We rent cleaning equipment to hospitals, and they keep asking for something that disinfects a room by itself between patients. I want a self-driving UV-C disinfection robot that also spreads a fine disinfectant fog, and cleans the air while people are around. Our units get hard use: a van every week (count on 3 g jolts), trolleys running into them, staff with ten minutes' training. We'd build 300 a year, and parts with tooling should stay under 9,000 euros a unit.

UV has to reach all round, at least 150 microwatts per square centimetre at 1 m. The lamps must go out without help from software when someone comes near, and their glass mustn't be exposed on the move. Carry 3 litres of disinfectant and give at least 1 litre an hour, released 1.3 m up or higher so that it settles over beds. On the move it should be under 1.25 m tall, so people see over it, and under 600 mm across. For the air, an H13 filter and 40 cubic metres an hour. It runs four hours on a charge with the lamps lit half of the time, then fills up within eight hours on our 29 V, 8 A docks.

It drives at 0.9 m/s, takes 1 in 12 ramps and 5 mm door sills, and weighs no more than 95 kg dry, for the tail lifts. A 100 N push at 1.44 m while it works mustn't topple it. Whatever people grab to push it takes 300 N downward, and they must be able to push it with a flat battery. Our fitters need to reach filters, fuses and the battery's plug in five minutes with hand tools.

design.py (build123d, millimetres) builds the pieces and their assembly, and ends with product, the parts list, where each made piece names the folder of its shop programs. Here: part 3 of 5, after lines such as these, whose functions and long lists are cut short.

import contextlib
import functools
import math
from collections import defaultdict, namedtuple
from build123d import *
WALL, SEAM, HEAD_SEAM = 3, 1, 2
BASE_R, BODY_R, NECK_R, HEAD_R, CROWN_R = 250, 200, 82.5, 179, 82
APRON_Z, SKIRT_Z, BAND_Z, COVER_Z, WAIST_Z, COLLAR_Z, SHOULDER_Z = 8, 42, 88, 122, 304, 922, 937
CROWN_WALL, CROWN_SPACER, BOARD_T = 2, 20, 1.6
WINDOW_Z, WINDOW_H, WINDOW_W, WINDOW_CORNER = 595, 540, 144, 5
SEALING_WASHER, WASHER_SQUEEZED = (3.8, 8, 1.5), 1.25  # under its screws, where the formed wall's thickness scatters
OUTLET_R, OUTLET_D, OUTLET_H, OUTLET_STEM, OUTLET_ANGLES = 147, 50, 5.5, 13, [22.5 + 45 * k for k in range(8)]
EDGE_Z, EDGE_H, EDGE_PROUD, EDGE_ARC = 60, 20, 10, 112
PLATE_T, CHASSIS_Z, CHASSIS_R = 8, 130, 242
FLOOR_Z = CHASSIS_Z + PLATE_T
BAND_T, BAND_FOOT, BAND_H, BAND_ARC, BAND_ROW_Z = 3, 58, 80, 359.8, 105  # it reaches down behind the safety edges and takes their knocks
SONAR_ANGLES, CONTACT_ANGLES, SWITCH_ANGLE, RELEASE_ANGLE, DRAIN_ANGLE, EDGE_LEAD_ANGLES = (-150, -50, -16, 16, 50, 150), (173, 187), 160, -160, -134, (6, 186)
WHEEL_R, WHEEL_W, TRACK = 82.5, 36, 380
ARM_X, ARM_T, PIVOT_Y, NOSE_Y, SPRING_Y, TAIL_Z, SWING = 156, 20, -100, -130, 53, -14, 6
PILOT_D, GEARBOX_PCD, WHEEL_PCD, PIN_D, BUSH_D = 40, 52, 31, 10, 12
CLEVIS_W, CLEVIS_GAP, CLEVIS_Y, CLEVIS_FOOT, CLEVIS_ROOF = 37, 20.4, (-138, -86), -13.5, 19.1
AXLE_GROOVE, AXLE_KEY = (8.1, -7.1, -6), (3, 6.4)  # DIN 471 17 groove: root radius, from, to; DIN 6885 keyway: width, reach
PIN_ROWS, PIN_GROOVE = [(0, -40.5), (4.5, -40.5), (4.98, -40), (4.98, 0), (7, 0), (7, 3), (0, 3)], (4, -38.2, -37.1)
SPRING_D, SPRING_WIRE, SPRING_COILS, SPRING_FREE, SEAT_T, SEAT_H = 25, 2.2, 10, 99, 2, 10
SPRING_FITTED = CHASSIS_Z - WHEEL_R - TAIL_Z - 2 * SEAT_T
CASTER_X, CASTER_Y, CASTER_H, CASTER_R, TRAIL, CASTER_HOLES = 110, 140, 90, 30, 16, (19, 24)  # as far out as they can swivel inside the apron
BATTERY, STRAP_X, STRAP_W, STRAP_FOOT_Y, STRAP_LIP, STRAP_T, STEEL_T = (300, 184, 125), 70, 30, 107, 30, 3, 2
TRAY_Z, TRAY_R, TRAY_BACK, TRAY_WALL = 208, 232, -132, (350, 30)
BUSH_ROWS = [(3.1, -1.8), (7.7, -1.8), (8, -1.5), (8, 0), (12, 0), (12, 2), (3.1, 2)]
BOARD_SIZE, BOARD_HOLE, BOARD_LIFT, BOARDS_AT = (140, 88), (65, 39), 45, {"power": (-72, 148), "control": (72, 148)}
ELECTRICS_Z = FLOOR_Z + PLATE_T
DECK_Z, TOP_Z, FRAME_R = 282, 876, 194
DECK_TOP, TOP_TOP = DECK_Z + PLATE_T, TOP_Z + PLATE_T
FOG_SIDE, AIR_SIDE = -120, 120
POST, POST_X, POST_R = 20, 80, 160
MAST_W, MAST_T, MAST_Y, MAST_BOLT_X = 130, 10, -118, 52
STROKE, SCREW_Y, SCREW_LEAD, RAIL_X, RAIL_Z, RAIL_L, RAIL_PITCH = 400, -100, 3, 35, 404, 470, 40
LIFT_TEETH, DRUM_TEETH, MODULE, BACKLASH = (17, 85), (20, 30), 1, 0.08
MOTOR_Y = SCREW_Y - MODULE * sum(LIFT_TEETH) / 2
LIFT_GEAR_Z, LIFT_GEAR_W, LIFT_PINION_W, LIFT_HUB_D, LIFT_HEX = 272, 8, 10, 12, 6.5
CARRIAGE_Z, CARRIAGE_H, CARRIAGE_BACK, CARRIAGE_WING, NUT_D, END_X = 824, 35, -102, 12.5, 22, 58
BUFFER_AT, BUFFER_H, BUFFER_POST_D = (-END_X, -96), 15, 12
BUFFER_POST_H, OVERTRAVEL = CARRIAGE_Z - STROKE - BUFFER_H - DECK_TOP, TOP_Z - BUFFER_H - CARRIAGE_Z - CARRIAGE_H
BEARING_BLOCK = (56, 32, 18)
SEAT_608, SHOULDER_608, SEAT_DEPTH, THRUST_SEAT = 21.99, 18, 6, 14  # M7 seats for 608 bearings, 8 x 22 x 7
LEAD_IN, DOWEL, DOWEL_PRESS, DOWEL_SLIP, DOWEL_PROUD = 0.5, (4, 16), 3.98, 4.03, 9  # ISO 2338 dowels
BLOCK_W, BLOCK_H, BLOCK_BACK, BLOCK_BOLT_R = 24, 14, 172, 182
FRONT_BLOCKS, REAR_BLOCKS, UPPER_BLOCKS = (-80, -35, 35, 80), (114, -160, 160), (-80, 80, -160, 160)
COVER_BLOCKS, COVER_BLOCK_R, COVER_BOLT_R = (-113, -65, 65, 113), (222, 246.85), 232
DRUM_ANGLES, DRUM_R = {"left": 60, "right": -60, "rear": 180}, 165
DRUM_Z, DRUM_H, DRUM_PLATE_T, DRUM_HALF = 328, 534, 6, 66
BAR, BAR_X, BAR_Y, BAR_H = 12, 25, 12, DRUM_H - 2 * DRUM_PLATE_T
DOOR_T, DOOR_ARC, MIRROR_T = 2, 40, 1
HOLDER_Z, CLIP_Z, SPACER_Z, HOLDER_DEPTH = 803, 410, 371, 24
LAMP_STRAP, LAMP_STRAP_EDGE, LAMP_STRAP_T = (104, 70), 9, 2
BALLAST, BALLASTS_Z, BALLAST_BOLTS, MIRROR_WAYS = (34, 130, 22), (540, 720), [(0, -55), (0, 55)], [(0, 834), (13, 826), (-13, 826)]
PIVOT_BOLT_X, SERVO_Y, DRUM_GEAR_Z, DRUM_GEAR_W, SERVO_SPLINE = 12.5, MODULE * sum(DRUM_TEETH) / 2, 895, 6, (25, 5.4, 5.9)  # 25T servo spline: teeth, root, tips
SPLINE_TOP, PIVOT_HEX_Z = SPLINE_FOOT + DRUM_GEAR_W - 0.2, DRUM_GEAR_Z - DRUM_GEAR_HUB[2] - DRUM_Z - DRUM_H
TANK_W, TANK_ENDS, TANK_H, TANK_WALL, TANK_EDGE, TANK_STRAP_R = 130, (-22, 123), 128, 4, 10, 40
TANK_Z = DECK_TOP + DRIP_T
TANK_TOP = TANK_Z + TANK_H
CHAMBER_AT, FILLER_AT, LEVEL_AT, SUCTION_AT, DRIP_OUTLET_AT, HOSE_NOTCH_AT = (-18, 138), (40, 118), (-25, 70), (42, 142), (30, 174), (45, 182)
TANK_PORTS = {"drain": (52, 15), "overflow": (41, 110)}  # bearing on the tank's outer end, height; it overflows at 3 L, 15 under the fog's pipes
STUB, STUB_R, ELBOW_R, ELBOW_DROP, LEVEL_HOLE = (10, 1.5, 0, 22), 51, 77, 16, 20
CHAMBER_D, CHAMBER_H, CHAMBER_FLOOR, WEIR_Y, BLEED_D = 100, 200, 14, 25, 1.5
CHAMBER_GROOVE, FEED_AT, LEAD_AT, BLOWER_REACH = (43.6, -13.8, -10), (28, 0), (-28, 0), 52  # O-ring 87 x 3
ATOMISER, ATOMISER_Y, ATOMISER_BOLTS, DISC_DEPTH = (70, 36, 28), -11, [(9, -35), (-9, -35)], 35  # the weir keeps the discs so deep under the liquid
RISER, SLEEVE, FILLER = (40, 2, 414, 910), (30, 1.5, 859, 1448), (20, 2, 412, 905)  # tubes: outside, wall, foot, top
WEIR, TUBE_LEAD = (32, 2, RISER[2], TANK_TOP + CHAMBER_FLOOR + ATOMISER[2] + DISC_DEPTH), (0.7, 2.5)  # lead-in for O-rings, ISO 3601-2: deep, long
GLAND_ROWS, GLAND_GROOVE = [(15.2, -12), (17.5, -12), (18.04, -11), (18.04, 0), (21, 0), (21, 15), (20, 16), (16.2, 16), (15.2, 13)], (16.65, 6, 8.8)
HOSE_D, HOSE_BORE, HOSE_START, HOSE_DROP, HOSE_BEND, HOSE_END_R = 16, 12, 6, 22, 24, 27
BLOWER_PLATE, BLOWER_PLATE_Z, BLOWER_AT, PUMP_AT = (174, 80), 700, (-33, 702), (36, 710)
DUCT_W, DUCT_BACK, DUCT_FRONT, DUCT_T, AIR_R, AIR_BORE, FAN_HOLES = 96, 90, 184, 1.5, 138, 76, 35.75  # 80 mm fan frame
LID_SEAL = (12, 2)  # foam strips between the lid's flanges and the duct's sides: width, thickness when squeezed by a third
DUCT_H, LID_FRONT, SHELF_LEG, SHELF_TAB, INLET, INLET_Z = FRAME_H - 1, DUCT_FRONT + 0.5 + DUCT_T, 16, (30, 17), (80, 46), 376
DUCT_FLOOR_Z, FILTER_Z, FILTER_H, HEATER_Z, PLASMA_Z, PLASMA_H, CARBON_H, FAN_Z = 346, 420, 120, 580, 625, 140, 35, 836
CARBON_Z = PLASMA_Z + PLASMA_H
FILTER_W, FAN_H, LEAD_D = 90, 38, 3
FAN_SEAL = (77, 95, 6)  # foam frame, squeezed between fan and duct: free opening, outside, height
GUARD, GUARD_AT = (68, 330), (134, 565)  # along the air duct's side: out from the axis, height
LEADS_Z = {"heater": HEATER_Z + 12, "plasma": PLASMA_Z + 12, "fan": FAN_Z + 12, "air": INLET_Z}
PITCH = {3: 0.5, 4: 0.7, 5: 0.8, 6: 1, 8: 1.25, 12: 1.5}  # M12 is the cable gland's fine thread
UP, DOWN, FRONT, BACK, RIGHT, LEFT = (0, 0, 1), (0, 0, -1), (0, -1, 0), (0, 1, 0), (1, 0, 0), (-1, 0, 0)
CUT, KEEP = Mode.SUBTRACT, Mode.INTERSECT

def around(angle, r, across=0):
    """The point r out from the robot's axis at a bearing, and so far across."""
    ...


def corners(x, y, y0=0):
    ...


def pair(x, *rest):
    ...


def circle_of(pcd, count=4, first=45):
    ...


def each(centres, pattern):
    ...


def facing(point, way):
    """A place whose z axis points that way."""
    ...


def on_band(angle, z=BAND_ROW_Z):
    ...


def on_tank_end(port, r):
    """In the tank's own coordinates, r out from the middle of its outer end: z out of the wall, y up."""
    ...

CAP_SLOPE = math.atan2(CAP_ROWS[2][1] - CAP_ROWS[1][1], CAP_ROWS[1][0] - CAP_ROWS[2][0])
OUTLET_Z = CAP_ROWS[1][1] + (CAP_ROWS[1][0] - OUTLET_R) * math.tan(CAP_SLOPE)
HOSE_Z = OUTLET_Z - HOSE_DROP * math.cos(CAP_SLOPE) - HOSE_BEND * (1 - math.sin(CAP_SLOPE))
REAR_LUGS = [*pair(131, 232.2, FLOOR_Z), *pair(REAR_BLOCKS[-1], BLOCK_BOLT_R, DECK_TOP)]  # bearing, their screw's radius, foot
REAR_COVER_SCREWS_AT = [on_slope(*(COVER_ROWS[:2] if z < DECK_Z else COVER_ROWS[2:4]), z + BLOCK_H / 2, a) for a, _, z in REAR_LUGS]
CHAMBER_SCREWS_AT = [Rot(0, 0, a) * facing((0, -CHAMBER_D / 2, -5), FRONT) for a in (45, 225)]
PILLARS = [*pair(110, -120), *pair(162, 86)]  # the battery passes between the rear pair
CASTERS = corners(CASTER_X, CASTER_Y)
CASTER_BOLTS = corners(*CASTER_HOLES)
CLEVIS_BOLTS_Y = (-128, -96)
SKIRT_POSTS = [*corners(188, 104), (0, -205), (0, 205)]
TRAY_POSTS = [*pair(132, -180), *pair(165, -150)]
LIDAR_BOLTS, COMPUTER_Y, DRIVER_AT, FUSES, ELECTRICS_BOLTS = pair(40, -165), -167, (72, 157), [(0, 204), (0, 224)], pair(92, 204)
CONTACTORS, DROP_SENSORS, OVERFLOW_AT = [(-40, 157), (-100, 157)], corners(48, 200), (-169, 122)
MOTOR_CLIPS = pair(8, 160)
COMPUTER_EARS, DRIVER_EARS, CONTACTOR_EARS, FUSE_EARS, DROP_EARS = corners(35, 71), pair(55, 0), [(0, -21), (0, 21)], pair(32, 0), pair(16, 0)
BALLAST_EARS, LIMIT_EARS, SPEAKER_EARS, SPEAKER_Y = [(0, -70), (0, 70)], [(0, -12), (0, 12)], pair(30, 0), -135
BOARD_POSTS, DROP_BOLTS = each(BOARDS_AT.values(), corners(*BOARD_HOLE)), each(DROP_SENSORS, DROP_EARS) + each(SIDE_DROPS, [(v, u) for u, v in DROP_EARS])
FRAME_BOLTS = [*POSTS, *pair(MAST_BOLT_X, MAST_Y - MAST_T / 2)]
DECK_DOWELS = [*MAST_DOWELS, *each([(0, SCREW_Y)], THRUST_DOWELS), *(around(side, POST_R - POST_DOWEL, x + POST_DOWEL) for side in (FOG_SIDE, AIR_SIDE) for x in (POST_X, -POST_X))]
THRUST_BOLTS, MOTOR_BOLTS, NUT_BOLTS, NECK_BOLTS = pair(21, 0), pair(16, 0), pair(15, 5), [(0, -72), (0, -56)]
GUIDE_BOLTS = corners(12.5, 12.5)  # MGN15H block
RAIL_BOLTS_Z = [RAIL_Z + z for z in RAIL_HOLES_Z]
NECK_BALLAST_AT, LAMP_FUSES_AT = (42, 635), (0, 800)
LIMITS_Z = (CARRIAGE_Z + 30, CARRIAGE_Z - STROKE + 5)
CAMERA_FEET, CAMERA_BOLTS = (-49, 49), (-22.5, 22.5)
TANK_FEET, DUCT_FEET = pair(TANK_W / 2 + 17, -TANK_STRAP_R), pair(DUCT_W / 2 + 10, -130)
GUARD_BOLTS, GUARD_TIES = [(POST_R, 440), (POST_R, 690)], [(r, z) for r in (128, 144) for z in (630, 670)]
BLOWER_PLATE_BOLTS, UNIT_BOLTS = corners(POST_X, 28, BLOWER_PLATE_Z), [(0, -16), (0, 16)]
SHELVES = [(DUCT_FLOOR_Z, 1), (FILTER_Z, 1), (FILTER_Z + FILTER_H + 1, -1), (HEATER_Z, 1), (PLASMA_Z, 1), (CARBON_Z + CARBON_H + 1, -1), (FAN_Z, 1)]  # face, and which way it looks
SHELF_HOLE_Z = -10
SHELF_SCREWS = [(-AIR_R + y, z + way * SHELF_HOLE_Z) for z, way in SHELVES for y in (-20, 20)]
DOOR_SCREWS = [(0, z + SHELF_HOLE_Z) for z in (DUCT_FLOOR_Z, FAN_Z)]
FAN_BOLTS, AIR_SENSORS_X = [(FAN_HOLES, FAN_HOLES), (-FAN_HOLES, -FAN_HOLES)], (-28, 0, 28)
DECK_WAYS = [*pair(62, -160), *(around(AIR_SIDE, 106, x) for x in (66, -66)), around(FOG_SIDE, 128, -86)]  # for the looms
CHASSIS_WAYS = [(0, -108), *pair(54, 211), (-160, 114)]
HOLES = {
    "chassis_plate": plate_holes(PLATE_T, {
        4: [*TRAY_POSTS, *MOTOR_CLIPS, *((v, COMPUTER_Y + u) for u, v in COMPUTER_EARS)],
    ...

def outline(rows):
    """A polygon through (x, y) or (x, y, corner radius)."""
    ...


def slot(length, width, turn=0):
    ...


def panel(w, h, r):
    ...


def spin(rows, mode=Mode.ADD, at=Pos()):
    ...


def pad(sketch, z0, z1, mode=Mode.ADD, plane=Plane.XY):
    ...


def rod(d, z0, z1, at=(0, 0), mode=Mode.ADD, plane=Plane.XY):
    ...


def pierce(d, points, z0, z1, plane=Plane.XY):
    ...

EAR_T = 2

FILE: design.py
def make_blower():
    """z = 0 is its mounting face; the outlet points along -y."""
    outlet = (BLOWER_AT[0] - CHAMBER_AT[0], POST_R + POST / 2 - CHAMBER_AT[1])
    with BuildPart() as part:
        spin([(0, 0), (22, 0), (22, 16), (35, 16, 4), (35, 48, 4), (12, 48), (12, 52), (9, 52), (9, 26), (0, 26)])
        rod(20, 0, BLOWER_REACH, outlet, plane=Plane.XZ)
        rod(16, -2, BLOWER_REACH, outlet, CUT, Plane.XZ)
        pierce(4, UNIT_BOLTS, 0, 10)
    return part.part


def make_dosing_pump():
    with BuildPart() as part:
        pad(panel(36, 48, 6), 0, 20)
        rod(32, 20, 36)
        for x in (-8, 8):
            rod(6, 0, 24, (x, 28), plane=Plane.XZ)
        pierce(4, UNIT_BOLTS, 0, 10)
    return part.part


def make_level_sensor():
    with BuildPart() as part:
        spin([(0, -122), (4, -122), (4, -13), (7, -13), (8, -11), (8, 0), (11, 0), (11, 8), (0, 8)])
        for z in (-118, -34):  # the floats for empty and full
            rod(15, z, z + 16)
    return part.part


def make_fog_hose():
    """From an outlet's stem to the manifold; z = 0 is the height of the manifold's ports."""
    mouth, way = Vector(0, -OUTLET_R, OUTLET_Z - HOSE_Z), Vector(0, math.sin(CAP_SLOPE), -math.cos(CAP_SLOPE))
    knee = mouth + way * HOSE_DROP
    with BuildPart() as part:
        with BuildLine() as path:
            Line(mouth + way * HOSE_START, knee)
            bend = TangentArc(knee, (0, knee.Y + HOSE_BEND * math.cos(CAP_SLOPE), 0), tangent=way)
            Line(bend @ 1, (0, -HOSE_END_R, 0))
        with BuildSketch(Plane(mouth + way * HOSE_START, z_dir=way)):
            Circle(HOSE_D / 2)
            Circle(HOSE_BORE / 2, mode=CUT)
        sweep(path=path.wire())
    return part.part


def make_head_gasket():
    """A T section: its web of 3 is squeezed to 2 between the rims, its lip inside them."""
    r = HEAD_R - WALL
    with BuildPart() as part:
        spin([(r - 2, -3), (r - 0.6, -3), (r - 0.3, -0.5), (HEAD_R, -0.5), (HEAD_R, HEAD_SEAM + 0.5), (r, HEAD_SEAM + 0.5), (r - 0.2, 6), (r - 2, 6)])
    return part.part


def make_filter(high):
    """A pleated cartridge in a frame."""
    with BuildPart() as part:
        pad(panel(FILTER_W, FILTER_W, 2), 0, high)
        with Locations((0, 0, high / 2)):
            with GridLocations(8, 0, 9, 1):
                Box(2, 76, high, mode=CUT)
    return part.part


def make_filter_seal(high):
    """A foam frame of angle section, squeezed by a third in the duct and under the shelf above; it keeps its cartridge down."""
    with BuildPart() as part:
        pad(panel(FILTER_W + 4.5, FILTER_W + 4.5, 2.5), high - 15, high + 0.5)
        pad(panel(FILTER_W - 3, FILTER_W - 3, 2), high, high + 1.5)
        pad(panel(FILTER_W, FILTER_W, 2), 0, high, CUT)
        rod(AIR_BORE, high, high + 1.5, mode=CUT)
    return part.part


def make_inlet_seal():
    """Joins the door's slots to the duct, so that no room air is drawn through the body; z = 0 is the lid's face."""
    with BuildPart() as part:
        pad(panel(*(size + 16 for size in INLET), 3), 0, 15)
        rod(2 * (BODY_R - DOOR_T), -INLET[1], INLET[1], (0, -LID_FRONT), KEEP, Plane.XZ)  # drawn squeezed
        pad(panel(*INLET, 3), 0, 15, CUT)
    return part.part


def make_lid_seal():
    """Bonded inside a flange of the lid, it seals on the duct's outer side, so that no room air gets in behind the filters."""
    (wide, thick), half, face = LID_SEAL, DUCT_W / 2, DUCT_T - LID_FRONT
    with BuildPart() as part:
        pad(outline([(half, face), (half + thick, face, DUCT_T), (half + thick, face + wide), (half, face + wide)]), 0, DRUM_H)
    return part.part


def make_air_cell(high, gaps):
    """Heater and plasma cell: plates in an 80 mm fan frame."""
    with BuildPart() as part:
        pad(panel(80, 80, 4), 0, high)
        with Locations((0, 0, high / 2)):
            with GridLocations(62 / gaps, 0, gaps, 1):
                Box(62 / gaps - 1.5, 62, high, mode=CUT)
        pierce(4, FAN_BOLTS, 0, 11)
    return part.part


def make_fan_frame():
    with BuildPart() as part:
        pad(panel(80, 80, 4), 0, FAN_H)
        rod(AIR_BORE, 0, FAN_H, mode=CUT)
        for turn in (0, 90):
            pad(slot(79, 4, turn), 0, 3)
        rod(32, 0, 4)
        rod(8, 4, 20)
        pierce(4, FAN_BOLTS, 0, 11)
    return part.part


def make_fan_seal():
    """Closes the duct round the fan, so that it draws only through the filters."""
    opening, outside, high = FAN_SEAL
    with BuildPart() as part:
        pad(panel(outside, outside, 2), 0, high)
        pad(panel(opening, opening, 3), 0, high, CUT)
    return part.part


def make_fan_impeller():
    with BuildPart() as part:
        rod(32, 4.1, FAN_H - 2)
        with PolarLocations(25, 7):
            with Locations((0, 0, 22)):
                Box(22, 20, 1.2, rotation=(40, 0, 0))
        rod(8.06, 4, 20.05, mode=CUT)
    return part.part


def make_air_sensor():
    with BuildPart() as part:
        pad(panel(24, 44, 2), 0, 16)
        rod(14, 12, 16, mode=CUT)
        pierce(3, UNIT_BOLTS, 0, 8)
    return part.part

# ---- The pieces

WHITE, BLACK, ANODISED, ZINC = "#f1eff4 paint", "#1b1b1e paint", "anodised aluminium", "zinc steel"
ALU, SHEET_ALU, STEEL, FREE_STEEL, POM = "aluminium 6061-T6", "aluminium 5052-H32", "mild steel S235", "free-cutting steel 11SMnPb30", "acetal (POM)"
PIECES = {}


def made(material, finish, *names, **more):
    for name in names:
        PIECES[name] = {"folder": name.lower().replace(" ", "_"), "material": material, "finish": finish, **more}


def standard(name, sold_as, **more):
    PIECES[name] = {"bought": sold_as, **more}


def bought(name, sold_as, grams, finish="black plastic", material="ABS", **more):
    standard(name, sold_as, grams=grams, finish=finish, material=material, **more)


def thread(male, d, z0, z1, points=((0, 0),), pitch=None):
    return [{"male": male, "d": d, "pitch": pitch or PITCH[d], "from": [x, y, z0], "to": [x, y, z1]} for x, y in points]


made("ABS", WHITE, "Skirt", "Base cover", "Rear cover", "Front shell", "Rear shell")
made("ASA", WHITE, "Shoulder cover", "Neck shell", "Head bowl", "Head cap")
made("ASA", "#f1eff4 plastic", "Fog outlet")
made("steel DC01", BLACK, "Apron")
made("ABS", "light grey plastic", "Shell block", "Cover block")
made("PC", "#c9ccd8 plastic", "Crown")  # opal: the warning lights shine through it
made("PA12", WHITE, "Camera bezel")
made("rubber EPDM", "light grey rubber", "Neck wiper")
made(STEEL, BLACK, "Chassis plate", "Bumper band", "Lidar tray")
made(STEEL, ZINC, "Battery strap", "Camera bracket", "Caster riser")
made(FREE_STEEL, ZINC, "Deck pillar", "Apron pillar", "Buffer post")
made("steel C45", ZINC, "Wheel axle", "Pivot pin", "Lift pinion")
made("stainless steel 303", "stainless steel", "Lower pivot", "Upper pivot")
made("stainless steel 316", "stainless steel", "Fog sleeve", "Sleeve flange", "Tank strap")
made("stainless steel 304", "stainless steel", "Wheel spring")
made(ALU, ANODISED, "Swing arm", "Pivot bracket", "Hub housing", "Deck", "Top plate", "Mast", "Frame post", "Bearing block", "Carriage",
     "Electrics tray", "Cover lug", "Seam strip", "Handle bracket", "Drum plate", "Drum bar", "Neck foot", "Neck top plate", "Neck column")
made(ALU, "#c4c4cc paint", "Handle foot")
made(ALU, "#c4c4cc paint", "Handle")  # bent as T4, then aged to T6
made(SHEET_ALU, WHITE, "Lamp door", "Filter door")
made(SHEET_ALU, "aluminium", "Air duct", "Duct lid", "Duct floor", "Duct shelf", "Blower plate", "Loop guard")
made("aluminium 1050-H14", "polished aluminium", "Reflector")
made(SHEET_ALU, "polished aluminium", "Lamp strap")
made("stainless steel 430", "#30314a paint", "Neck reflector")  # dark: it shields the neck's plastic more than it reflects
made(POM, "black plastic", "Spring seat", "Contact bush")
made(POM, "white plastic", "Lift gear")
made("brass C360", "brass", "Drum gear", "Servo pinion")
made("brass C360", "nickel", "Charging contact")
made("HDPE", "#e6e2d2 plastic", "Tank", "Drip tray", "Hose stub", "Fog chamber", "Chamber floor", "Chamber lid", "Weir pipe", "Fog riser", "Filler pipe", "Duct gland", "Manifold")
made("HDPE", "#f1eff4 plastic", "Filler funnel", "Filler plug")
made("FR4", "green", "Power board", "Control board", "Head board")

WHEEL_DRIVE = "brushless motor 24 V 100 W with 25:1 planetary gearbox, hand-release brake and encoder"
bought("Wheel gearbox", WHEEL_DRIVE, 620, "steel", "steel", threads=thread(False, 5, 0, -12, circle_of(GEARBOX_PCD)))
bought("Gearbox output", WHEEL_DRIVE, 230, "steel", "steel")
bought("Wheel stator", WHEEL_DRIVE, 560, "black paint", "steel")
bought("Wheel rotor", WHEEL_DRIVE, 260, "steel", "steel")
bought("Wheel brake", WHEEL_DRIVE, 280, ZINC, "steel")
bought("Wheel encoder", WHEEL_DRIVE, 40)
bought("Wheel rim", "drive wheel 165 x 36, polyurethane on aluminium", 360, "aluminium", "aluminium")
bought("Tyre", "drive wheel 165 x 36, polyurethane on aluminium", 250, "dark grey rubber", "polyurethane")
for name, grams, finish, material in (("Caster plate", 190, ZINC, "steel"), ("Caster fork", 130, ZINC, "steel"), ("Caster wheel", 80, "grey plastic", "polyurethane")):
    bought(name, "swivel castor 60 mm with ball race, 60 kg", grams, finish, material)
for size in (608, 6003):
    standard(f"Bearing {size} inner", f"BEARING {size}")
    standard(f"Bearing {size} outer", f"BEARING {size}")
bought("Pivot bush", "sintered bronze bush 10 x 12 x 20", 5, "bronze", "bronze")
bought("Axle circlip", "circlip DIN 471 17 x 1", 1, "blackened steel", "spring steel", flexible=True)
standard("Pin clip", "DIN6799 8")
standard("Rubber stop", "FOOT 12x4")
standard("Lock nut", "ISO7040 M6")
standard("Insert", "INSERT M4x8")
standard("Clinch nut", "CLINCH M4")
standard("Dowel", "ISO2338 4x16", material="stainless steel A2")
standard("Washer", "ISO7089 M3", material="stainless steel A2")
standard("Cable gland", "GLAND M12", material="PVDF")
bought("Cable bush", "push-in rubber grommet 27 x 24", 2, "black rubber", "rubber EPDM")
bought("Neck bush", "push-in rubber grommet 17 x 14", 1, "black rubber", "rubber EPDM")
bought("Tank grommet", "push-in rubber grommet 10 x 5.5 for a wall of 4", 1, "black rubber", "rubber FKM")
bought("Level grommet", "push-in rubber grommet 20 x 15.5 for a wall of 4", 2, "black rubber", "rubber FKM")
bought("Band grommet", "push-in rubber grommet 10 x 4 for a wall of 3", 1, "black rubber", "rubber EPDM")
bought("Duct grommet", "push-in rubber grommet 10 x 3 for a wall of 1.5", 0.5, "black rubber", "rubber EPDM")
bought("Sealing washer", "captive rubber washer M4, 8 x 1.5", 0.1, "light grey rubber", "rubber EPDM")
bought("Cable clip", "nylon P-clip 6 mm", 1, material="PA6")
bought("Grommet", "push-in rubber grommet 10 x 6", 0.5, "black rubber", "rubber EPDM")
bought("Pivot liner", "PTFE cable bush 5 x 4 x 50", 1, "white plastic", "PTFE")
bought("Battery", "LiFePO4 battery 25.6 V 51 Ah with protection board, thermistor and charge gauge on CAN", 12000, "#24262b plastic")
bought("Main fuse", "fuse 40 A in a holder with bus terminals", 45)
bought("Branch fuses", "blade fuses 30 A and 15 A in a holder", 35)
bought("Lamp fuses", "four blade fuses 5 A in a holder with bus terminals", 50)
bought("Contactor", "DC contactor 24 V 40 A with auxiliary contact, coil 2 W", 85)
bought("Computer", "fanless computer 12 V 15 W", 750, "dark grey paint", "aluminium")
bought("Wheel driver", "two-channel brushless motor driver 24 V 2 x 15 A with brake outputs and CAN", 320, "black paint", "aluminium")
bought("Lidar", "laser scanner 12 V 4 W", 230, "#b4b4bc paint", "aluminium", threads=thread(False, 4, 0, 10, LIDAR_BOLTS))
bought("Lidar optic", "laser scanner 12 V 4 W", 60, material="PC")
bought("Depth camera", "depth camera 90 x 25 x 25, USB 5 V 2 W", 72, "black paint", "aluminium", threads=thread(False, 3, 0, 8, [(0, v) for v in CAMERA_BOLTS]))
bought("Drop sensor", "infrared drop sensor 5 V", 6)
bought("Safety edge", "rubber safety edge 20 x 10 with contact strip", 95, "black rubber", "rubber EPDM")
bought("Wear strip", "clip-on wear strip 6 x 10 for an edge of 3, cut from the coil", 49, material="UHMW-PE", flexible=True)
RING_NUTS = {10: (0.75, 14, 3), 16: (1, 21, 3), 22: (1.5, 28, 5)}  # pitch, outside, height
for name, sold_as, grams, finish, d, length in (
        ("Ultrasonic sensor", "ultrasonic sensor M16 5 V", 9, "black plastic", 16, 16),
        ("Main switch", "latching push switch M16 24 V 3 A", 14, "dark grey plastic", 16, 24),
        ("Release knob", "pull-and-lock knob M16 for two Bowden cables", 18, "black plastic", 16, 24),
        ("Drain coupling", "self-closing hose coupling M16, panel mount", 12, "black plastic", 16, 24),
        ("Overflow valve", "duckbill check valve M10, panel mount, opens at 10 mbar", 4, "black plastic", 10, 18),
        ("Presence sensor", "infrared presence sensor M10 5 V, contact closed when clear", 3, "#2a2630 plastic", 10, 9),
        ("Crown sensor", "wide-angle infrared presence sensor M10 5 V, contact closed when clear", 4, "#2a2630 plastic", 10, 9),
        ("Start button", "lit push button 22 mm, two NO contacts 24 V 3 A", 25, "#c4c8d0 plastic", 22, 28),
        ("Stop button", "emergency stop switch 22 mm, two NC contacts 24 V 3 A", 55, "#a51c30 plastic", 22, 45)):
    bought(name, sold_as, grams, finish, threads=thread(True, d, 0, -length, pitch=RING_NUTS[d][0]))
for d, (pitch, _, high) in RING_NUTS.items():
    bought(f"Ring nut M{d}", f"ring nut M{d} x {pitch}", d / 5, "nickel", "brass", threads=thread(False, d, 0, high, pitch=pitch))
bought("Guide rail", "stainless linear guide MGN15H, 470 long", 500, "stainless steel", "stainless steel")
bought("Guide block", "stainless linear guide MGN15H, 470 long", 92, "stainless steel", "stainless steel", threads=thread(False, 3, 16, 12, GUIDE_BOLTS))
bought("Lift screw", "lead screw Tr12 x 3 with machined ends and acetal nut", 420, "stainless steel", "stainless steel", threads=thread(True, 6, -17, -26))
bought("Lift nut", "lead screw Tr12 x 3 with machined ends and acetal nut", 16, material="acetal")
bought("Lift motor", "DC motor 24 V 30 W 3000 rpm with Hall encoder", 330, ZINC, "steel", threads=thread(False, 3, 0, 6, MOTOR_BOLTS))
bought("Lift rotor", "DC motor 24 V 30 W 3000 rpm with Hall encoder", 150, "steel", "steel")
bought("Lift buffer", "rubber buffer 15 x 15 on an M4 stud", 6, "black rubber", "rubber", threads=thread(True, 4, 0, -8))
bought("Limit sensor", "inductive proximity sensor 5 V, NPN, 4 mm on aluminium", 8, "#d9a021 plastic")
bought("Ballast", "potted electronic ballast for one 36 W lamp, 24 V input", 170, "light grey paint", "aluminium", threads=thread(False, 3, 0, 9, BALLAST_BOLTS))
bought("Neck ballast", "potted electronic ballast for one 24 W lamp, 24 V input", 170, "light grey paint", "aluminium")
bought("Speaker", "boxed loudspeaker with amplifier 5 V 3 W", 40)
SERVO = "metal-geared bus servo 24 V 0.5 A peak, 0.7 N m rated, limited to 1 N m, 200:1, 300 degrees"
bought("Servo", SERVO, 50)
bought("Servo shaft", SERVO, 3, "steel", "steel", threads=thread(False, 3, SPLINE_TOP, SPLINE_TOP - 9))
for name, watts, grams in (("Body lamp", 36, 80), ("Neck lamp", 24, 60)):
    bought(f"{name} base", f"UV-C lamp 2G11 {watts} W 254 nm", 20, "light grey plastic", "PBT")
    bought(f"{name} tube", f"UV-C lamp 2G11 {watts} W 254 nm", grams, "#d8f6ff plastic", "glass")
bought("Lamp holder", "lamp holder 2G11", 22, "grey plastic", "PBT")  # fixing holes differ by maker: one in the middle
bought("Lamp clip", "spring clip for a 2G11 twin tube", 3, "stainless steel", "stainless spring steel", flexible=True)
bought("Strap spacer", "spacer 3.4 x 8 x 24", 3, "aluminium", "aluminium")
bought("Deck spacer", "spacer 5.3 x 16 x 14", 7, "aluminium", "aluminium")
bought("Handle spacer", "spacer 8.4 x 16 x 35", 40, "stainless steel", "stainless steel")
bought("Contact spacer", "insulating spacer 6.4 x 20 x 5", 2, "white plastic", "PA6")
bought("Crown spacer", "spacer 4.3 x 8 x 20", 1, "white plastic", "PA6")
bought("Atomiser", "submersible ultrasonic atomiser 24 V 75 W, three discs 1.7 MHz, 1.2 L/h, with dry-run cut-out", 260, "stainless steel", "stainless steel 316")
bought("Blower", "radial blower 24 V 8 W, 3 L/s at 400 Pa", 210, threads=thread(False, 4, 0, 10, UNIT_BOLTS))
bought("Dosing pump", "self-priming diaphragm pump 24 V 5 W, 0.3 L/min", 110, "#2d62b0 plastic", threads=thread(False, 4, 0, 10, UNIT_BOLTS))
bought("Level sensor", "push-in level sensor with two floats", 18, "white plastic", "PVDF")
standard("Gland seal", "ORING 30x2", material="rubber FKM")
standard("Manifold seal", "ORING 30x2", material="rubber FKM")
standard("Chamber seal", "ORING 87x3", material="rubber FKM")
bought("Mouth seal", "closed-cell silicone sponge ring 40 x 48 x 9", 2, "grey foam", "foam")
standard("Funnel seal", "ORING 20x2", material="rubber FKM")
standard("Plug seal", "ORING 28x2", material="rubber FKM")
bought("Tube fitting", "push-in fitting M6 with thread seal, for tube 6", 3, "white plastic", "PVDF", threads=thread(True, 6, 0, -5))
bought("Blower hose", "silicone hose 19 x 25", 9, "#dfe6e8 rubber", "silicone")
bought("Hose elbow", "silicone hose elbow 9.5 to 8", 2, "#dfe6e8 rubber", "silicone")
bought("Hose clip", "spring band hose clip 25", 4, "stainless steel", "stainless spring steel", flexible=True)
bought("Hose tie", "cable tie 2.5", 0.3, "white plastic", "PA6", flexible=True)
bought("Fog hose", "silicone hose 12 x 16", 13, "#dfe6e8 rubber", "silicone")
bought("Head gasket", "silicone foam T-profile seal", 14, "grey foam", "foam")
for name, sold_as, grams, finish in (("Particle filter", "deep-pleated H13 filter cartridge with mesh", 200, "white plastic"), ("Carbon filter", "activated carbon honeycomb filter cartridge", 160, "black plastic")):
    bought(name, sold_as, grams, finish, "PP")
    bought(f"{name} seal", sold_as, 2, "dark grey foam", "foam")
bought("Air heater", "PTC air heater 24 V 100 W with thermostat and thermal fuse", 140, "aluminium", "aluminium", threads=thread(False, 4, 0, 11, FAN_BOLTS))
bought("Plasma cell", "plasma filter cell with generator 24 V 12 W", 850, "stainless steel", "stainless steel", threads=thread(False, 4, 0, 11, FAN_BOLTS))
bought("Fan frame", "fan 80 x 38, 24 V 24 W, 500 Pa", 130, threads=thread(False, 4, 0, 11, FAN_BOLTS))
bought("Fan impeller", "fan 80 x 38, 24 V 24 W, 500 Pa", 60)
bought("Fan seal", "self-adhesive closed-cell EPDM foam frame 77 x 95 x 6", 3, "dark grey foam", "foam")
bought("Air collar", "foam duct collar 76 x 84 x 70", 4, "dark grey foam", "foam")  # drawn squeezed to 50
bought("Inlet seal", "foam duct collar 80 x 46 x 15", 2, "dark grey foam", "foam")
bought("Lid seal", "self-adhesive closed-cell EPDM foam strip 12 x 3", 2, "dark grey foam", "foam")
AIR_SENSORS = {"Particle sensor": "PM2.5 sensor 5 V", "Humidity sensor": "humidity sensor 5 V", "Peroxide sensor": "hydrogen peroxide sensor 5 V"}
for name, sold_as in AIR_SENSORS.items():
    bought(name, sold_as, 20, "#2d62b0 plastic", threads=thread(False, 3, 0, 8, UNIT_BOLTS))


# ---- Putting it together: each copy's place, body and way in, in the order of assembly

PLACES, BODIES, JOINS, STEPS = defaultdict(list), defaultdict(list, base=[]), [], [[]]
JOINTS, STOPS, COUPLES, DRIVES, SPRINGS, WHEELS = [], [], [], [], [], []
STANDARDS = {"Cap": "ISO4762 M", "Button": "ISO7380 M", "Countersunk": "ISO10642 M", "Set": "ISO4026 M", "Tapping": "TAPPING "}
FLIP = Rot(180, 0, 0)
FOG, AIR = Rot(0, 0, FOG_SIDE), Rot(0, 0, AIR_SIDE)


def way_of(spot, way=UP):
    return [round(v, 6) for v in (spot * Pos(*way)).position - spot.position]


def wall_at(y):
    """An upright face that looks to the front: x across, y up."""
    return Plane.XZ.offset(-y).location


def spots(frame, points, z=0, turn=Pos()):
    return [frame * Pos(x, y, z) * turn for x, y in points]


def copy_of(name, spot, body):
    PLACES[name].append(spot)
    BODIES[body].append(f"{name}-{len(PLACES[name])}")
    return BODIES[body][-1]


def put_unit(parts, way, travel=80, **more):
    """Several (name, place, body) in one step."""
    names = [copy_of(*part) for part in parts]
    straight = {} if {"path", "in_place"} & set(more) else {"from": list(way), "travel": travel}
    STEPS[-1].append({"put": names, **straight, **more})
    return names


def put(name, spot, way=None, body="base", travel=80, **more):
    """One copy; it comes along its own z axis unless a way is given."""
    return put_unit([(name, spot, body)], way or way_of(spot), travel, **more)[0]


def put_all(name, places, way=None, body="base", travel=80, **more):
    return put_unit([(name, spot, body) for spot in places], way or way_of(places[0]), travel, **more)


def screw(kind, d, length, places, body="base", **more):
    """Screws that clamp only metal go in with medium threadlocker."""
    name = f"{kind} screw {STANDARDS[kind].split(' ')[1]}{d}x{length}"
    standard(name, f"{STANDARDS[kind]}{d}x{length}", finish="stainless steel", material="stainless steel A2")
    return put_all(name, places, body=body, travel=length + 3, **more)


def standoff(d, length, places, body="base"):
    name = f"Standoff M{d}x{length}"
    bought(name, f"hexagon standoff M{d} x {length}, male-female", round(0.02 * d * d * length), ZINC, "steel", threads=thread(True, d, 0, -2 * d) + thread(False, d, length, max(length - 3 * d, 3)))
    return put_all(name, places, body=body, travel=20)


def panel_part(name, spot, d, wall, body="base"):
    put(name, spot, body=body, travel=50)
    put(f"Ring nut M{d}", spot * Pos(0, 0, -wall) * FLIP, body=body, travel=50 if d > 20 else 28)


def bearing(size, spot, way, fixed, turning):
    return put_unit([(f"Bearing {size} outer", spot, fixed), (f"Bearing {size} inner", spot, turning)], way, 30)


def join(a, b, how):
    JOINS.append([a, b, how])


def hinge(name, on, at, axis, **more):
    JOINTS.append({"name": name, "type": "hinge", "on": on, "moves": name, "at": list(at), "axis": list(axis), **more})


@contextlib.contextmanager
def aside(name, way=UP, travel=200, **more):
    """A group that is built on the bench and then put in as one."""
    STEPS.append([])
    yield
    steps = STEPS.pop()
    STEPS[-1] += [{"group": name, "steps": steps}, {"put": [f"@{name}"], **(more or {"from": list(way), "travel": travel})}]


def fit_drive(side, s):
    arm, wheel, rotor = (f"{side} {n}" for n in ("swing arm", "wheel", "wheel rotor"))
    out, inward, at = (s, 0, 0), (-s, 0, 0), Pos(s * ARM_X, 0, WHEEL_R)
    axial = Plane((0, 0, 0), x_dir=UP, z_dir=out).location
    hub, motor = at * axial * Pos(0, 0, ARM_T / 2), at * axial * Pos(0, 0, -ARM_T / 2)
    pivot, foot = at * Pos(0, PIVOT_Y) * axial, at * Pos(0, SPRING_Y, TAIL_Z + SEAT_T)
    under = Pos(s * ARM_X, 0, CHASSIS_Z)
    bump = put("Rubber stop", under * Pos(0, 0.5), DOWN)
    join(bump, "Chassis plate-1", "glue")
    put("Spring seat", under * Pos(0, SPRING_Y) * FLIP)
    screw("Cap", 5, 16, [under * Pos(0, SPRING_Y, -SEAT_H) * FLIP])
    spring = put("Wheel spring", foot, DOWN)
    with aside(f"{side} drive", DOWN):
        swing_arm = put("Swing arm", at, body=arm)
        join(put("Pivot bush", pivot * Pos(0, 0, -ARM_T / 2), body=arm), swing_arm, "press")
        put("Spring seat", foot * Pos(0, 0, -SEAT_T), body=arm)
        screw("Button", 5, 16, [foot * Pos(0, 0, SEAT_H - SEAT_T)], arm)
        with aside(f"{side} hub", out, 60):
            housing = put("Hub housing", hub, body=arm)
            rings = [bearing(6003, hub * Pos(0, 0, 16), out, arm, wheel)]
            axle = put("Wheel axle", hub, body=wheel)  # a tube through the empty inboard seat backs the inner ring
            rings.append(bearing(6003, hub * Pos(0, 0, -6), inward, arm, wheel))  # pressed on both rings, with axle and housing on a stepped anvil
            for outer, inner in rings:
                join(outer, housing, "press")
                join(inner, axle, "press")
            put("Axle circlip", hub * Pos(0, 0, AXLE_GROOVE[2] - 1), DOWN, wheel, 25)
        _, output, stator, armature, *_ = put_unit([
            ("Wheel gearbox", motor, arm), ("Gearbox output", motor, wheel), ("Wheel stator", motor, arm), ("Wheel rotor", motor, rotor),
            ("Wheel brake", motor * Pos(0, 0, -111), arm), ("Wheel encoder", motor * Pos(0, 0, -127), arm)], inward)
        screw("Cap", 5, 35, spots(hub, circle_of(GEARBOX_PCD), 6), arm)
        _, tyre = put_unit([(name, hub * Pos(0, 0, 36), wheel) for name in ("Wheel rim", "Tyre")], out)
        screw("Button", 5, 12, spots(hub, circle_of(WHEEL_PCD), 40), wheel)
        with aside(f"{side} clevis", UP, 60):
            bracket = put("Pivot bracket", at)
            droop = put("Rubber stop", at * Pos(0, NOSE_Y, CLEVIS_ROOF), DOWN)
            join(droop, bracket, "glue")
        put("Pivot pin", pivot * Pos(0, 0, CLEVIS_W / 2))
        put("Pin clip", pivot * Pos(0, 0, CLEVIS_W / 2 + PIN_GROOVE[2] - 1), DOWN, travel=25)
    clip = Pos(*MOTOR_CLIPS[s < 0], CHASSIS_Z) * Rot(0, 0, 90 - 90 * s) * FLIP
    fit_unit("Cable clip", [clip], [(0, 0)], 4)
    screw("Cap", 6, 20, spots(Pos(s * ARM_X, 0), [(0, y) for y in CLEVIS_BOLTS_Y], FLOOR_Z))
    hinge(arm, "base", pivot.position, RIGHT, range=[-SWING, SWING])
    hinge(wheel, arm, at.position, RIGHT)
    hinge(rotor, arm, at.position, RIGHT)
    STOPS.extend({"joint": arm, "at": angle, "between": [swing_arm, stop]} for angle, stop in ((SWING, bump), (-SWING, droop)))
    SPRINGS.append({"copy": spring, "from": ["base", list((foot * Pos(0, 0, SPRING_FITTED)).position)], "to": [arm, list(foot.position)]})
    COUPLES.append({"follows": rotor, "drive": wheel, "ratio": 25, "between": [armature, output], "unit": True})
    DRIVES.append({"joint": wheel, "by": [stator, armature], "rated": 5, "peak": 15, "speed": 720, "brake": True})
    WHEELS.append([wheel, tyre])


def fit_caster(x, y):
    name, at = f"{'front' if y < 0 else 'rear'} {'left' if x > 0 else 'right'} caster", Pos(x, y)
    riser = at * Pos(0, 0, CASTER_H) * Rot(0, 0, 0 if x > 0 else 180)
    put("Caster riser", riser, path=[way_of(riser, (-5, 0, 0)), [0, 0, -80]])  # it comes up inboard of the pivot pin's end
    *_, wheel = put_unit([("Caster plate", at, "base"), ("Caster fork", at, f"{name} swivel"),
                          ("Caster wheel", at * facing((0, TRAIL, CASTER_R), RIGHT), f"{name} wheel")], DOWN)
    screw("Cap", 5, 50, spots(at, CASTER_BOLTS, CASTER_H - 4, FLIP))
    hinge(f"{name} swivel", "base", (x, y, CASTER_H - 8), UP)
    hinge(f"{name} wheel", f"{name} swivel", (x, y + TRAIL, CASTER_R), RIGHT)
    WHEELS.append([f"{name} wheel", wheel])


def fit_unit(name, places, ears, d):
    """Cased units, each screwed down by its ears."""
    put_all(name, places, travel=50)
    screw("Button", d, 8, [s for place in places for s in spots(place, ears, EAR_T)])


def fit_bushes(plate, ways, z, name="Cable bush", body="base"):
    for bush in put_all(name, spots(Pos(), ways, z), DOWN, body, 20):
        join(bush, plate, "press")


def fit_dowels(plate, points, z):
    for dowel in put_all("Dowel", spots(Pos(), points, z), travel=25):
        join(dowel, plate, "press")


def fit_electrics():
    tray = Pos(0, 0, ELECTRICS_Z)
    with aside("electrics", BACK, 160):
        put("Electrics tray", Pos(0, 0, FLOOR_Z))
        fit_unit("Wheel driver", [tray * Pos(*DRIVER_AT)], DRIVER_EARS, 4)
        for name, at in zip(("Main fuse", "Branch fuses"), FUSES):
            fit_unit(name, [tray * Pos(*at)], FUSE_EARS, 4)
        fit_unit("Contactor", spots(tray, CONTACTORS), CONTACTOR_EARS, 4)
        standoff(3, BOARD_LIFT, spots(tray, BOARD_POSTS))
        for name, at in BOARDS_AT.items():
            put(f"{name.title()} board", tray * Pos(*at, BOARD_LIFT))
        screw("Button", 3, 8, spots(tray, BOARD_POSTS, BOARD_LIFT + BOARD_T))
    screw("Cap", 5, 16, spots(tray, ELECTRICS_BOLTS))


def fit_base():
    floor, under = Pos(0, 0, FLOOR_Z), Pos(0, 0, CHASSIS_Z)
    join(put("Chassis plate", under), put("Bumper band", Pos(0, 0, BAND_FOOT)), "weld")  # MIG, stitched
    fit_bushes("Chassis plate-1", CHASSIS_WAYS, CHASSIS_Z)
    put_all("Deck pillar", spots(floor, PILLARS))
    screw("Countersunk", 8, 25, spots(under, PILLARS, turn=FLIP))
    put_all("Apron pillar", spots(under, SKIRT_POSTS, turn=FLIP))
    screw("Countersunk", 6, 20, spots(floor, SKIRT_POSTS))
    for angle in SONAR_ANGLES:
        panel_part("Ultrasonic sensor", on_band(angle), 16, BAND_T + 0.22)
    for name, angle in (("Main switch", SWITCH_ANGLE), ("Release knob", RELEASE_ANGLE), ("Drain coupling", DRAIN_ANGLE)):
        panel_part(name, on_band(angle), 16, BAND_T + 0.22)
    for angle in EDGE_LEAD_ANGLES:
        put("Band grommet", on_band(angle, EDGE_Z + EDGE_H / 2) * Pos(0, 0, -BAND_T) * FLIP, travel=15)
    for angle in CONTACT_ANGLES:
        inside = on_band(angle) * Pos(0, 0, -BAND_T - 0.22) * FLIP
        put("Contact bush", on_band(angle))
        put("Charging contact", on_band(angle) * Pos(0, 0, BUSH_ROWS[-1][1]))
        put("Contact spacer", inside, travel=20)
        put("Lock nut", inside * Pos(0, 0, 5), travel=15)  # the lead's ring lug under it is not drawn
    fit_drive("left", 1)
    fit_drive("right", -1)
    for x, y in CASTERS:
        fit_caster(x, y)
    fit_unit("Computer", [floor * Pos(0, COMPUTER_Y) * Rot(0, 0, -90)], COMPUTER_EARS, 4)  # its sockets look along +x, with 60 free for their plugs
    put("Battery", floor, travel=160)
    put_all("Battery strap", [spot for turn in (0, 180) for spot in spots(floor, pair(STRAP_X, 0), turn=Rot(0, 0, turn))], travel=160)
    screw("Button", 5, 8, spots(floor, corners(STRAP_X, STRAP_FOOT_Y), STRAP_T))  # their tips stay clear of the caster risers
    fit_electrics()
    put_all("Cover lug", [Rot(0, 0, a) * Pos(0, BLOCK_BOLT_R - r, z) for a, r, z in REAR_LUGS[:2]])
    screw("Cap", 5, 20, [Pos(*around(a, r), z + BLOCK_H) for a, r, z in REAR_LUGS[:2]])
    standoff(4, TRAY_Z - FLOOR_Z, spots(floor, TRAY_POSTS))
    tray = Pos(0, 0, TRAY_Z)
    with aside("lidar on its tray"):
        put("Lidar tray", tray)
        put_unit([(name, tray * Pos(0, 0, STEEL_T), "base") for name in ("Lidar", "Lidar optic")], UP)
        screw("Button", 4, 10, spots(tray, LIDAR_BOLTS, turn=FLIP))
    screw("Button", 4, 8, spots(tray, TRAY_POSTS, STEEL_T))


def fit_lift():
    deck, screw_at, motor_at = Pos(0, 0, DECK_TOP), Pos(0, SCREW_Y, DECK_TOP), Pos(0, MOTOR_Y, DECK_TOP)
    rails, front, mesh = Plane((0, MAST_Y, 0), x_dir=LEFT, z_dir=BACK).location, wall_at(MAST_Y - MAST_T), Rot(0, 0, -90)
    with aside("fixed bearings", travel=40):
        housing = put("Bearing block", screw_at)
        rings = [bearing(608, screw_at * Pos(0, 0, z), DOWN, "base", "lift screw") for z in (7, 0)]
    screw("Cap", 5, 25, spots(screw_at, THRUST_BOLTS, BEARING_BLOCK[2]))
    motor = put_unit([("Lift motor", motor_at, "base"), ("Lift rotor", motor_at, "lift rotor")], UP)
    screw("Cap", 3, 12, spots(motor_at, MOTOR_BOLTS, -PLATE_T, FLIP))
    pinion_at = Pos(0, MOTOR_Y, LIFT_GEAR_Z - 1) * mesh
    pinion = put("Lift pinion", pinion_at, DOWN, "lift rotor")
    screw("Set", 3, 4, [pinion_at * facing((7, 0, -4), RIGHT)], "lift rotor")
    put("Buffer post", deck * Pos(*BUFFER_AT))
    screw("Cap", 4, 16, [Pos(*BUFFER_AT, DECK_Z) * FLIP])
    buffer = put("Lift buffer", deck * Pos(*BUFFER_AT, BUFFER_POST_H))
    with aside("mast"):
        put("Mast", deck * Pos(0, MAST_Y))
        for x in (RAIL_X, -RAIL_X):
            put_unit([("Guide rail", rails * Pos(x, RAIL_Z), "base"), ("Guide block", rails * Pos(x, CARRIAGE_Z + CARRIAGE_H / 2), "neck")], BACK)
        slid_down = {"aside": {f"Guide block-{k}": [0, 0, -100] for k in (1, 2)}}
        for heights, more in ((RAIL_BOLTS_Z[:-2], {}), (RAIL_BOLTS_Z[-2:], slid_down)):
            screw("Cap", 3, 12, spots(rails, [p for z in heights for p in pair(RAIL_X, z)], 5.5), **more)
        fit_unit("Limit sensor", spots(rails, [(-END_X, z) for z in LIMITS_Z]), LIMIT_EARS, 3)
        fit_unit("Neck ballast", [front * Pos(*NECK_BALLAST_AT)], BALLAST_EARS, 4)
        fit_unit("Lamp fuses", [front * Pos(*LAMP_FUSES_AT)], FUSE_EARS, 4)
        with aside("carriage", BACK, 60):
            carriage, nut_at = put("Carriage", Pos(0, 0, CARRIAGE_Z), body="neck"), Pos(0, SCREW_Y, CARRIAGE_Z)
            spindle, nut = put_unit([("Lift screw", screw_at * mesh, "lift screw"), ("Lift nut", nut_at, "neck")], DOWN)
            screw("Cap", 4, 16, spots(nut_at, NUT_BOLTS, -6, FLIP), "neck")
        screw("Cap", 3, 16, [Pos(0, 0, CARRIAGE_Z) * facing(h.at, BACK) for h in HOLES["carriage"] if h.along == FRONT], "neck")
    gear = put("Lift gear", Pos(0, SCREW_Y, LIFT_GEAR_Z) * mesh, DOWN, "lift screw")
    put("Lock nut", Pos(0, SCREW_Y, LIFT_GEAR_Z) * FLIP, body="lift screw")
    for outer, inner in rings:
        join(outer, housing, "press")
        join(inner, spindle, "press")
    JOINTS.append({"name": "neck lift", "type": "slide", "on": "base", "moves": "neck", "at": [0, SCREW_Y, CARRIAGE_Z], "axis": UP, "range": [-STROKE, OVERTRAVEL]})
    hinge("lift screw", "base", screw_at.position, UP)
    hinge("lift rotor", "base", motor_at.position, UP)
    STOPS.append({"joint": "neck lift", "at": -STROKE, "between": [carriage, buffer]})
    COUPLES.append({"follows": "lift screw", "drive": "neck lift", "ratio": -360 / SCREW_LEAD, "between": [spindle, nut], "unit": True})
    COUPLES.append({"follows": "lift rotor", "drive": "lift screw", "ratio": -LIFT_TEETH[1] / LIFT_TEETH[0], "between": [pinion, gear]})
    DRIVES.append({"joint": "neck lift", "by": motor, "rated": 200, "peak": 330, "speed": 30})  # the screw locks itself


def fit_blocks(shell, angles, z):
    for angle in angles:
        join(put("Shell block", Rot(0, 0, angle) * Pos(0, 0, z), (*around(angle, -1), 0), travel=30), shell, "glue")


def fit_frame():
    with aside("frame"):
        fit_bushes(put("Deck", Pos(0, 0, DECK_Z)), DECK_WAYS, DECK_Z)
        fit_dowels("Deck-1", DECK_DOWELS, DECK_TOP + DOWEL_PROUD - DOWEL[1])
        fit_lift()
        put_all("Frame post", [side * Pos(x, -POST_R, DECK_TOP) for side in (FOG, AIR) for x in (POST_X, -POST_X)])
        screw("Cap", 5, 20, spots(Pos(), FRAME_BOLTS, DECK_Z, FLIP))
        guard = AIR * Plane((POST_X - POST / 2, 0, 0), x_dir=FRONT, z_dir=LEFT).location
        put("Loop guard", guard * Pos(*GUARD_AT), travel=30)
        screw("Button", 4, 10, spots(guard, GUARD_BOLTS, DUCT_T))
    screw("Countersunk", 8, 25, spots(Pos(), PILLARS, DECK_TOP))
    seats = [around(a, BLOCK_BOLT_R) for a in FRONT_BLOCKS + REAR_BLOCKS]
    put_all("Deck spacer", spots(Pos(), seats[:-2], DECK_TOP))
    put_all("Cover lug", [Rot(0, 0, a) * Pos(0, 0, z) for a, _, z in REAR_LUGS[2:]])
    screw("Cap", 5, 20, spots(Pos(), seats, WAIST_Z))


def fit_base_cover():
    with aside("base cover", travel=1400):
        cover = put("Base cover", Pos())
        for angle in COVER_BLOCKS:
            at = Rot(0, 0, angle) * Pos(0, 0, FLOOR_Z)
            boss = put("Cover block", at, way_of(at, BACK), travel=30)
            join(boss, cover, "glue")
            join(put("Insert", at * Pos(0, -COVER_BOLT_R) * FLIP), boss, "press")  # knurled and melted in
    screw("Button", 4, 16, spots(Pos(), [around(a, COVER_BOLT_R) for a in COVER_BLOCKS], CHASSIS_Z, FLIP))
    put("Rear cover", Pos(), BACK, travel=140)
    for spot in REAR_COVER_SCREWS_AT:
        put("Sealing washer", spot, travel=10)
        screw("Button", 4, 10, [spot * Pos(0, 0, WASHER_SQUEEZED)])


def fit_seal(name, at, seat, body="base"):
    return put(name, at * Pos(0, 0, sum(seat[1:]) / 2), DOWN, body, 20)

def fit_fog_unit():
    on_tank = lambda at, z: FOG * Pos(at[0], -at[1], z)
    plate, tank_at = FOG * wall_at(-POST_R - POST / 2), FOG * Pos(0, 0, TANK_Z)
    foot, lid, gland = on_tank(CHAMBER_AT, TANK_TOP), on_tank(CHAMBER_AT, TANK_TOP + CHAMBER_H), Pos(0, 0, RISER[3])
    way_in = [[0, 0, 24], way_of(FOG, (0, -340, 0))]
    with aside("drip tray", path=way_in):
        join(put("Drip tray", FOG * Pos(0, 0, DECK_TOP)), put("Hose stub", on_tank(DRIP_OUTLET_AT, TANK_Z) * FLIP), "weld")
    with aside("fog generator", path=way_in):
        tank = put("Tank", tank_at)
        grommet = put("Level grommet", on_tank(LEVEL_AT, TANK_TOP))
        join(put("Level sensor", on_tank(LEVEL_AT, TANK_TOP + 2), travel=130), grommet, "press")
        put("Tank grommet", on_tank(SUCTION_AT, TANK_TOP))
        for name, spot in (("Fog riser", Pos(0, 0, RISER[2])), ("Filler pipe", on_tank(FILLER_AT, FILLER[2])), ("Weir pipe", foot * Pos(0, WEIR_Y, WEIR[2] - TANK_TOP))):
            join(put(name, spot), tank, "weld")  # hot-gas welds
        for port in TANK_PORTS:
            stub = put("Hose stub", tank_at * on_tank_end(port, STUB_R))
            join(stub, tank, "weld")
            join(put("Hose elbow", tank_at * on_tank_end(port, ELBOW_R)), stub, "press")
        with aside("gland", travel=40):
            join(put("Duct gland", gland), "Fog riser-1", "weld")  # a spin weld, drawn without its melt allowance
            fit_seal("Gland seal", gland, GLAND_GROOVE)
        with aside("fog chamber", travel=100):
            floor = put("Chamber floor", foot)
            chamber = put("Fog chamber", foot)
            put("Atomiser", foot * Pos(0, 0, CHAMBER_FLOOR), travel=CHAMBER_H)
            screw("Tapping", 2.9, 9.5, spots(foot, ATOMISER_BOLTS, CHAMBER_FLOOR + EAR_T))
        for a, b in ((floor, chamber), (floor, "Weir pipe-1"), (chamber, tank)):
            join(a, b, "weld")
        with aside("chamber lid", travel=40):
            cover = put("Chamber lid", lid)
            fit_seal("Chamber seal", lid, CHAMBER_GROOVE)
            for name, at in (("Tube fitting", FEED_AT), ("Cable gland", LEAD_AT)):
                put(name, lid * Pos(*at, 4))
        for spot in CHAMBER_SCREWS_AT:
            screw("Tapping", 2.9, 9.5, [lid * spot])
        hose = put("Blower hose", lid * Pos(0, 0, 9))
        for z in (13, 35):
            join(put("Hose clip", lid * Pos(0, 0, z)), hose, "clamp")
        join(hose, cover, "press")
    put("Tank strap", on_tank((0, TANK_STRAP_R), DECK_TOP), travel=700)
    screw("Button", 4, 10, spots(FOG, TANK_FEET, DECK_TOP + STEEL_T))
    with aside("blower and pump", travel=150):
        put("Blower plate", plate * Pos(0, BLOWER_PLATE_Z))
        for name, at in (("Blower", BLOWER_AT), ("Dosing pump", PUMP_AT)):
            put(name, plate * Pos(*at) * Rot(0, 180, 0))
            screw("Button", 4, 10, spots(plate * Pos(*at), UNIT_BOLTS, STEEL_T))
    screw("Button", 4, 10, spots(plate, BLOWER_PLATE_BOLTS, STEEL_T))


def fit_air_unit():
    out, shelf_at = way_of(AIR, FRONT), lambda z: AIR * Pos(0, -AIR_R, z)
    cells = {HEATER_Z: ["Air heater"], PLASMA_Z: ["Plasma cell"], FAN_Z: ["Fan frame", "Fan impeller"]}
    with aside("air filter", travel=620):
        duct = put("Air duct", AIR * Pos(0, 0, DECK_TOP))
        put_all("Duct grommet", [AIR * facing((-DUCT_W / 2, -AIR_R, z), LEFT) for z in LEADS_Z.values()], travel=20)
        for name, x in zip(AIR_SENSORS, AIR_SENSORS_X):
            spot = AIR * wall_at(-DUCT_BACK - DUCT_T) * Pos(x, INLET_Z)
            put(name, spot, travel=110)
            screw("Button", 3, 8, spots(spot, UNIT_BOLTS, -DUCT_T, FLIP))
        for z, way in SHELVES:
            with aside(f"shelf at {z}", out, 110):
                shelf = put("Duct floor" if z == DUCT_FLOOR_Z else "Duct shelf", shelf_at(z) * Rot(0, 90 - 90 * way, 0))
                if z in (DUCT_FLOOR_Z, FAN_Z):
                    join(put("Clinch nut", AIR * facing((0, 2 * DUCT_T - LID_FRONT, z + SHELF_HOLE_Z), BACK), travel=10), shelf, "press")
                if z in cells:
                    put_unit([(name, shelf_at(z), "base") for name in cells[z]], UP)
                    screw("Button", 4, 10, spots(shelf_at(z), FAN_BOLTS, -DUCT_T, FLIP))
                if z == FAN_Z:
                    join(put("Fan seal", shelf_at(z)), shelf, "glue")
        for s in (1, -1):
            screw("Tapping", 2.9, 6.5, [AIR * facing((s * DUCT_W / 2, y, z), (s, 0, 0)) for y, z in SHELF_SCREWS])
    screw("Button", 4, 8, spots(AIR, DUCT_FEET, DECK_TOP + DUCT_T))


def fit_filters():
    """They go in through the rear shell's opening, as at every change."""
    out, face = way_of(AIR, FRONT), AIR * wall_at(-LID_FRONT)
    for name, z in (("Particle filter", FILTER_Z), ("Carbon filter", CARBON_Z)):
        put_unit([(part, AIR * Pos(0, -AIR_R, z), "base") for part in (name, f"{name} seal")], out, 130)
    with aside("duct lid", out, 50):
        join(put("Duct lid", AIR * Pos(0, 0, DECK_TOP)), put("Inlet seal", face * Pos(0, INLET_Z)), "glue")
        for spot in (Pos(0, 0, DRUM_Z), Pos(0, 0, DRUM_Z + DRUM_H) * Rot(0, 180, 0)):
            join(put("Lid seal", AIR * spot, way_of(AIR, BACK), travel=30), "Duct lid-1", "glue")
    standoff(4, round(BODY_R - DOOR_T - LID_FRONT), spots(face, DOOR_SCREWS))
    put("Filter door", AIR, out, travel=30)
    screw("Button", 4, 8, spots(AIR * wall_at(-BODY_R), DOOR_SCREWS))


def fit_lamp(name, mirror, holder_z, clips_z, body):
    """Clips, holder and lamp on a reflector's face."""
    out = way_of(mirror)
    upright = lambda z: mirror * Pos(0, z, HOLDER_DEPTH / 2) * Rot(-90, 0, 0)
    clips = put_all("Lamp clip", [upright(z) for z in clips_z], out, body)
    screw("Button", 3, 8, spots(mirror, [(0, z) for z in clips_z], 0.6), body)
    with aside(f"lamp {len(PLACES['Lamp holder']) + 1}", out, 60):
        holder = put("Lamp holder", upright(holder_z - 13), body=body)
        base, glass = put_unit([(f"{name} {part}", upright(holder_z - 13), body) for part in ("base", "tube")], DOWN, 20)
    join(base, holder, "press")  # the pins latch in the holder's spring contacts
    for clip in clips:
        join(clip, glass, "clamp")


def fit_drum(side, angle):
    body, at = f"{side} lamp housing", Rot(0, 0, angle) * Pos(0, -DRUM_R)
    low, high, face = DRUM_Z + DRUM_PLATE_T, DRUM_Z + DRUM_H - DRUM_PLATE_T, at * wall_at(BAR_Y - BAR / 2 - MIRROR_T)
    with aside(body, travel=620):
        plates = [put("Drum plate", at * Pos(0, 0, DRUM_Z), body=body)]
        with aside(f"{body} pivot", DOWN, 30):
            pivot = put("Lower pivot", at * Pos(0, 0, DRUM_Z) * FLIP, body=body)
            _, inner = bearing(608, at * Pos(0, 0, DECK_TOP - SEAT_DEPTH), DOWN, "base", body)
        screw("Button", 4, 10, spots(at, pair(PIVOT_BOLT_X, 0), low), body)
        put_all("Drum bar", spots(at, pair(BAR_X, BAR_Y), low), body=body)
        screw("Button", 5, 16, spots(at, pair(BAR_X, BAR_Y), DRUM_Z, FLIP), body)
        with aside(f"{body} mirror", travel=DRUM_H):
            put("Reflector", at * Pos(0, 0, low), body=body)
            put_all("Grommet", spots(face, MIRROR_WAYS), body=body, travel=20)
            ballasts = [(0, z) for z in BALLASTS_Z]
            put_all("Ballast", spots(face, ballasts, -MIRROR_T, FLIP), body=body)
            screw("Button", 3, 8, spots(face, each(ballasts, BALLAST_BOLTS)), body)
        with aside(f"{body} top", travel=30):
            plates.append(put("Drum plate", at * Pos(0, 0, high), body=body))
            hollow = put("Upper pivot", at * Pos(0, 0, DRUM_Z + DRUM_H), body=body)
            join(put("Pivot liner", at * Pos(0, 0, high - 3), body=body), hollow, "press")
            screw("Button", 4, 10, spots(at, pair(PIVOT_BOLT_X, 0), high, FLIP), body)
        screw("Button", 5, 16, spots(at, pair(BAR_X, BAR_Y), DRUM_Z + DRUM_H), body)
        door = put("Lamp door", at * Pos(0, 0, DRUM_Z), way_of(at, BACK), body)
        for x in (BAR_X, -BAR_X):
            fit_lamp("Body lamp", face * Pos(x, 0), HOLDER_Z, [CLIP_Z], body)
        put_all("Strap spacer", spots(face, pair(BAR_X, SPACER_Z)), body=body)
        put_all("Lamp strap", [face * Pos(0, z, HOLDER_DEPTH) * Rot(0, 0, turn) for z, turn in ((HOLDER_Z, 0), (SPACER_Z, 180))], body=body)
        screw("Button", 3, 35, spots(face, pair(BAR_X, HOLDER_Z) + pair(BAR_X, SPACER_Z), HOLDER_DEPTH + LAMP_STRAP_T), body)
    join(inner, pivot, "press")
    for plate in plates:
        join(door, plate, "glue")  # structural epoxy: no screw shows on the door
    hinge(body, "base", (at * Pos(0, 0, WINDOW_Z)).position, UP, range=[0, 180])
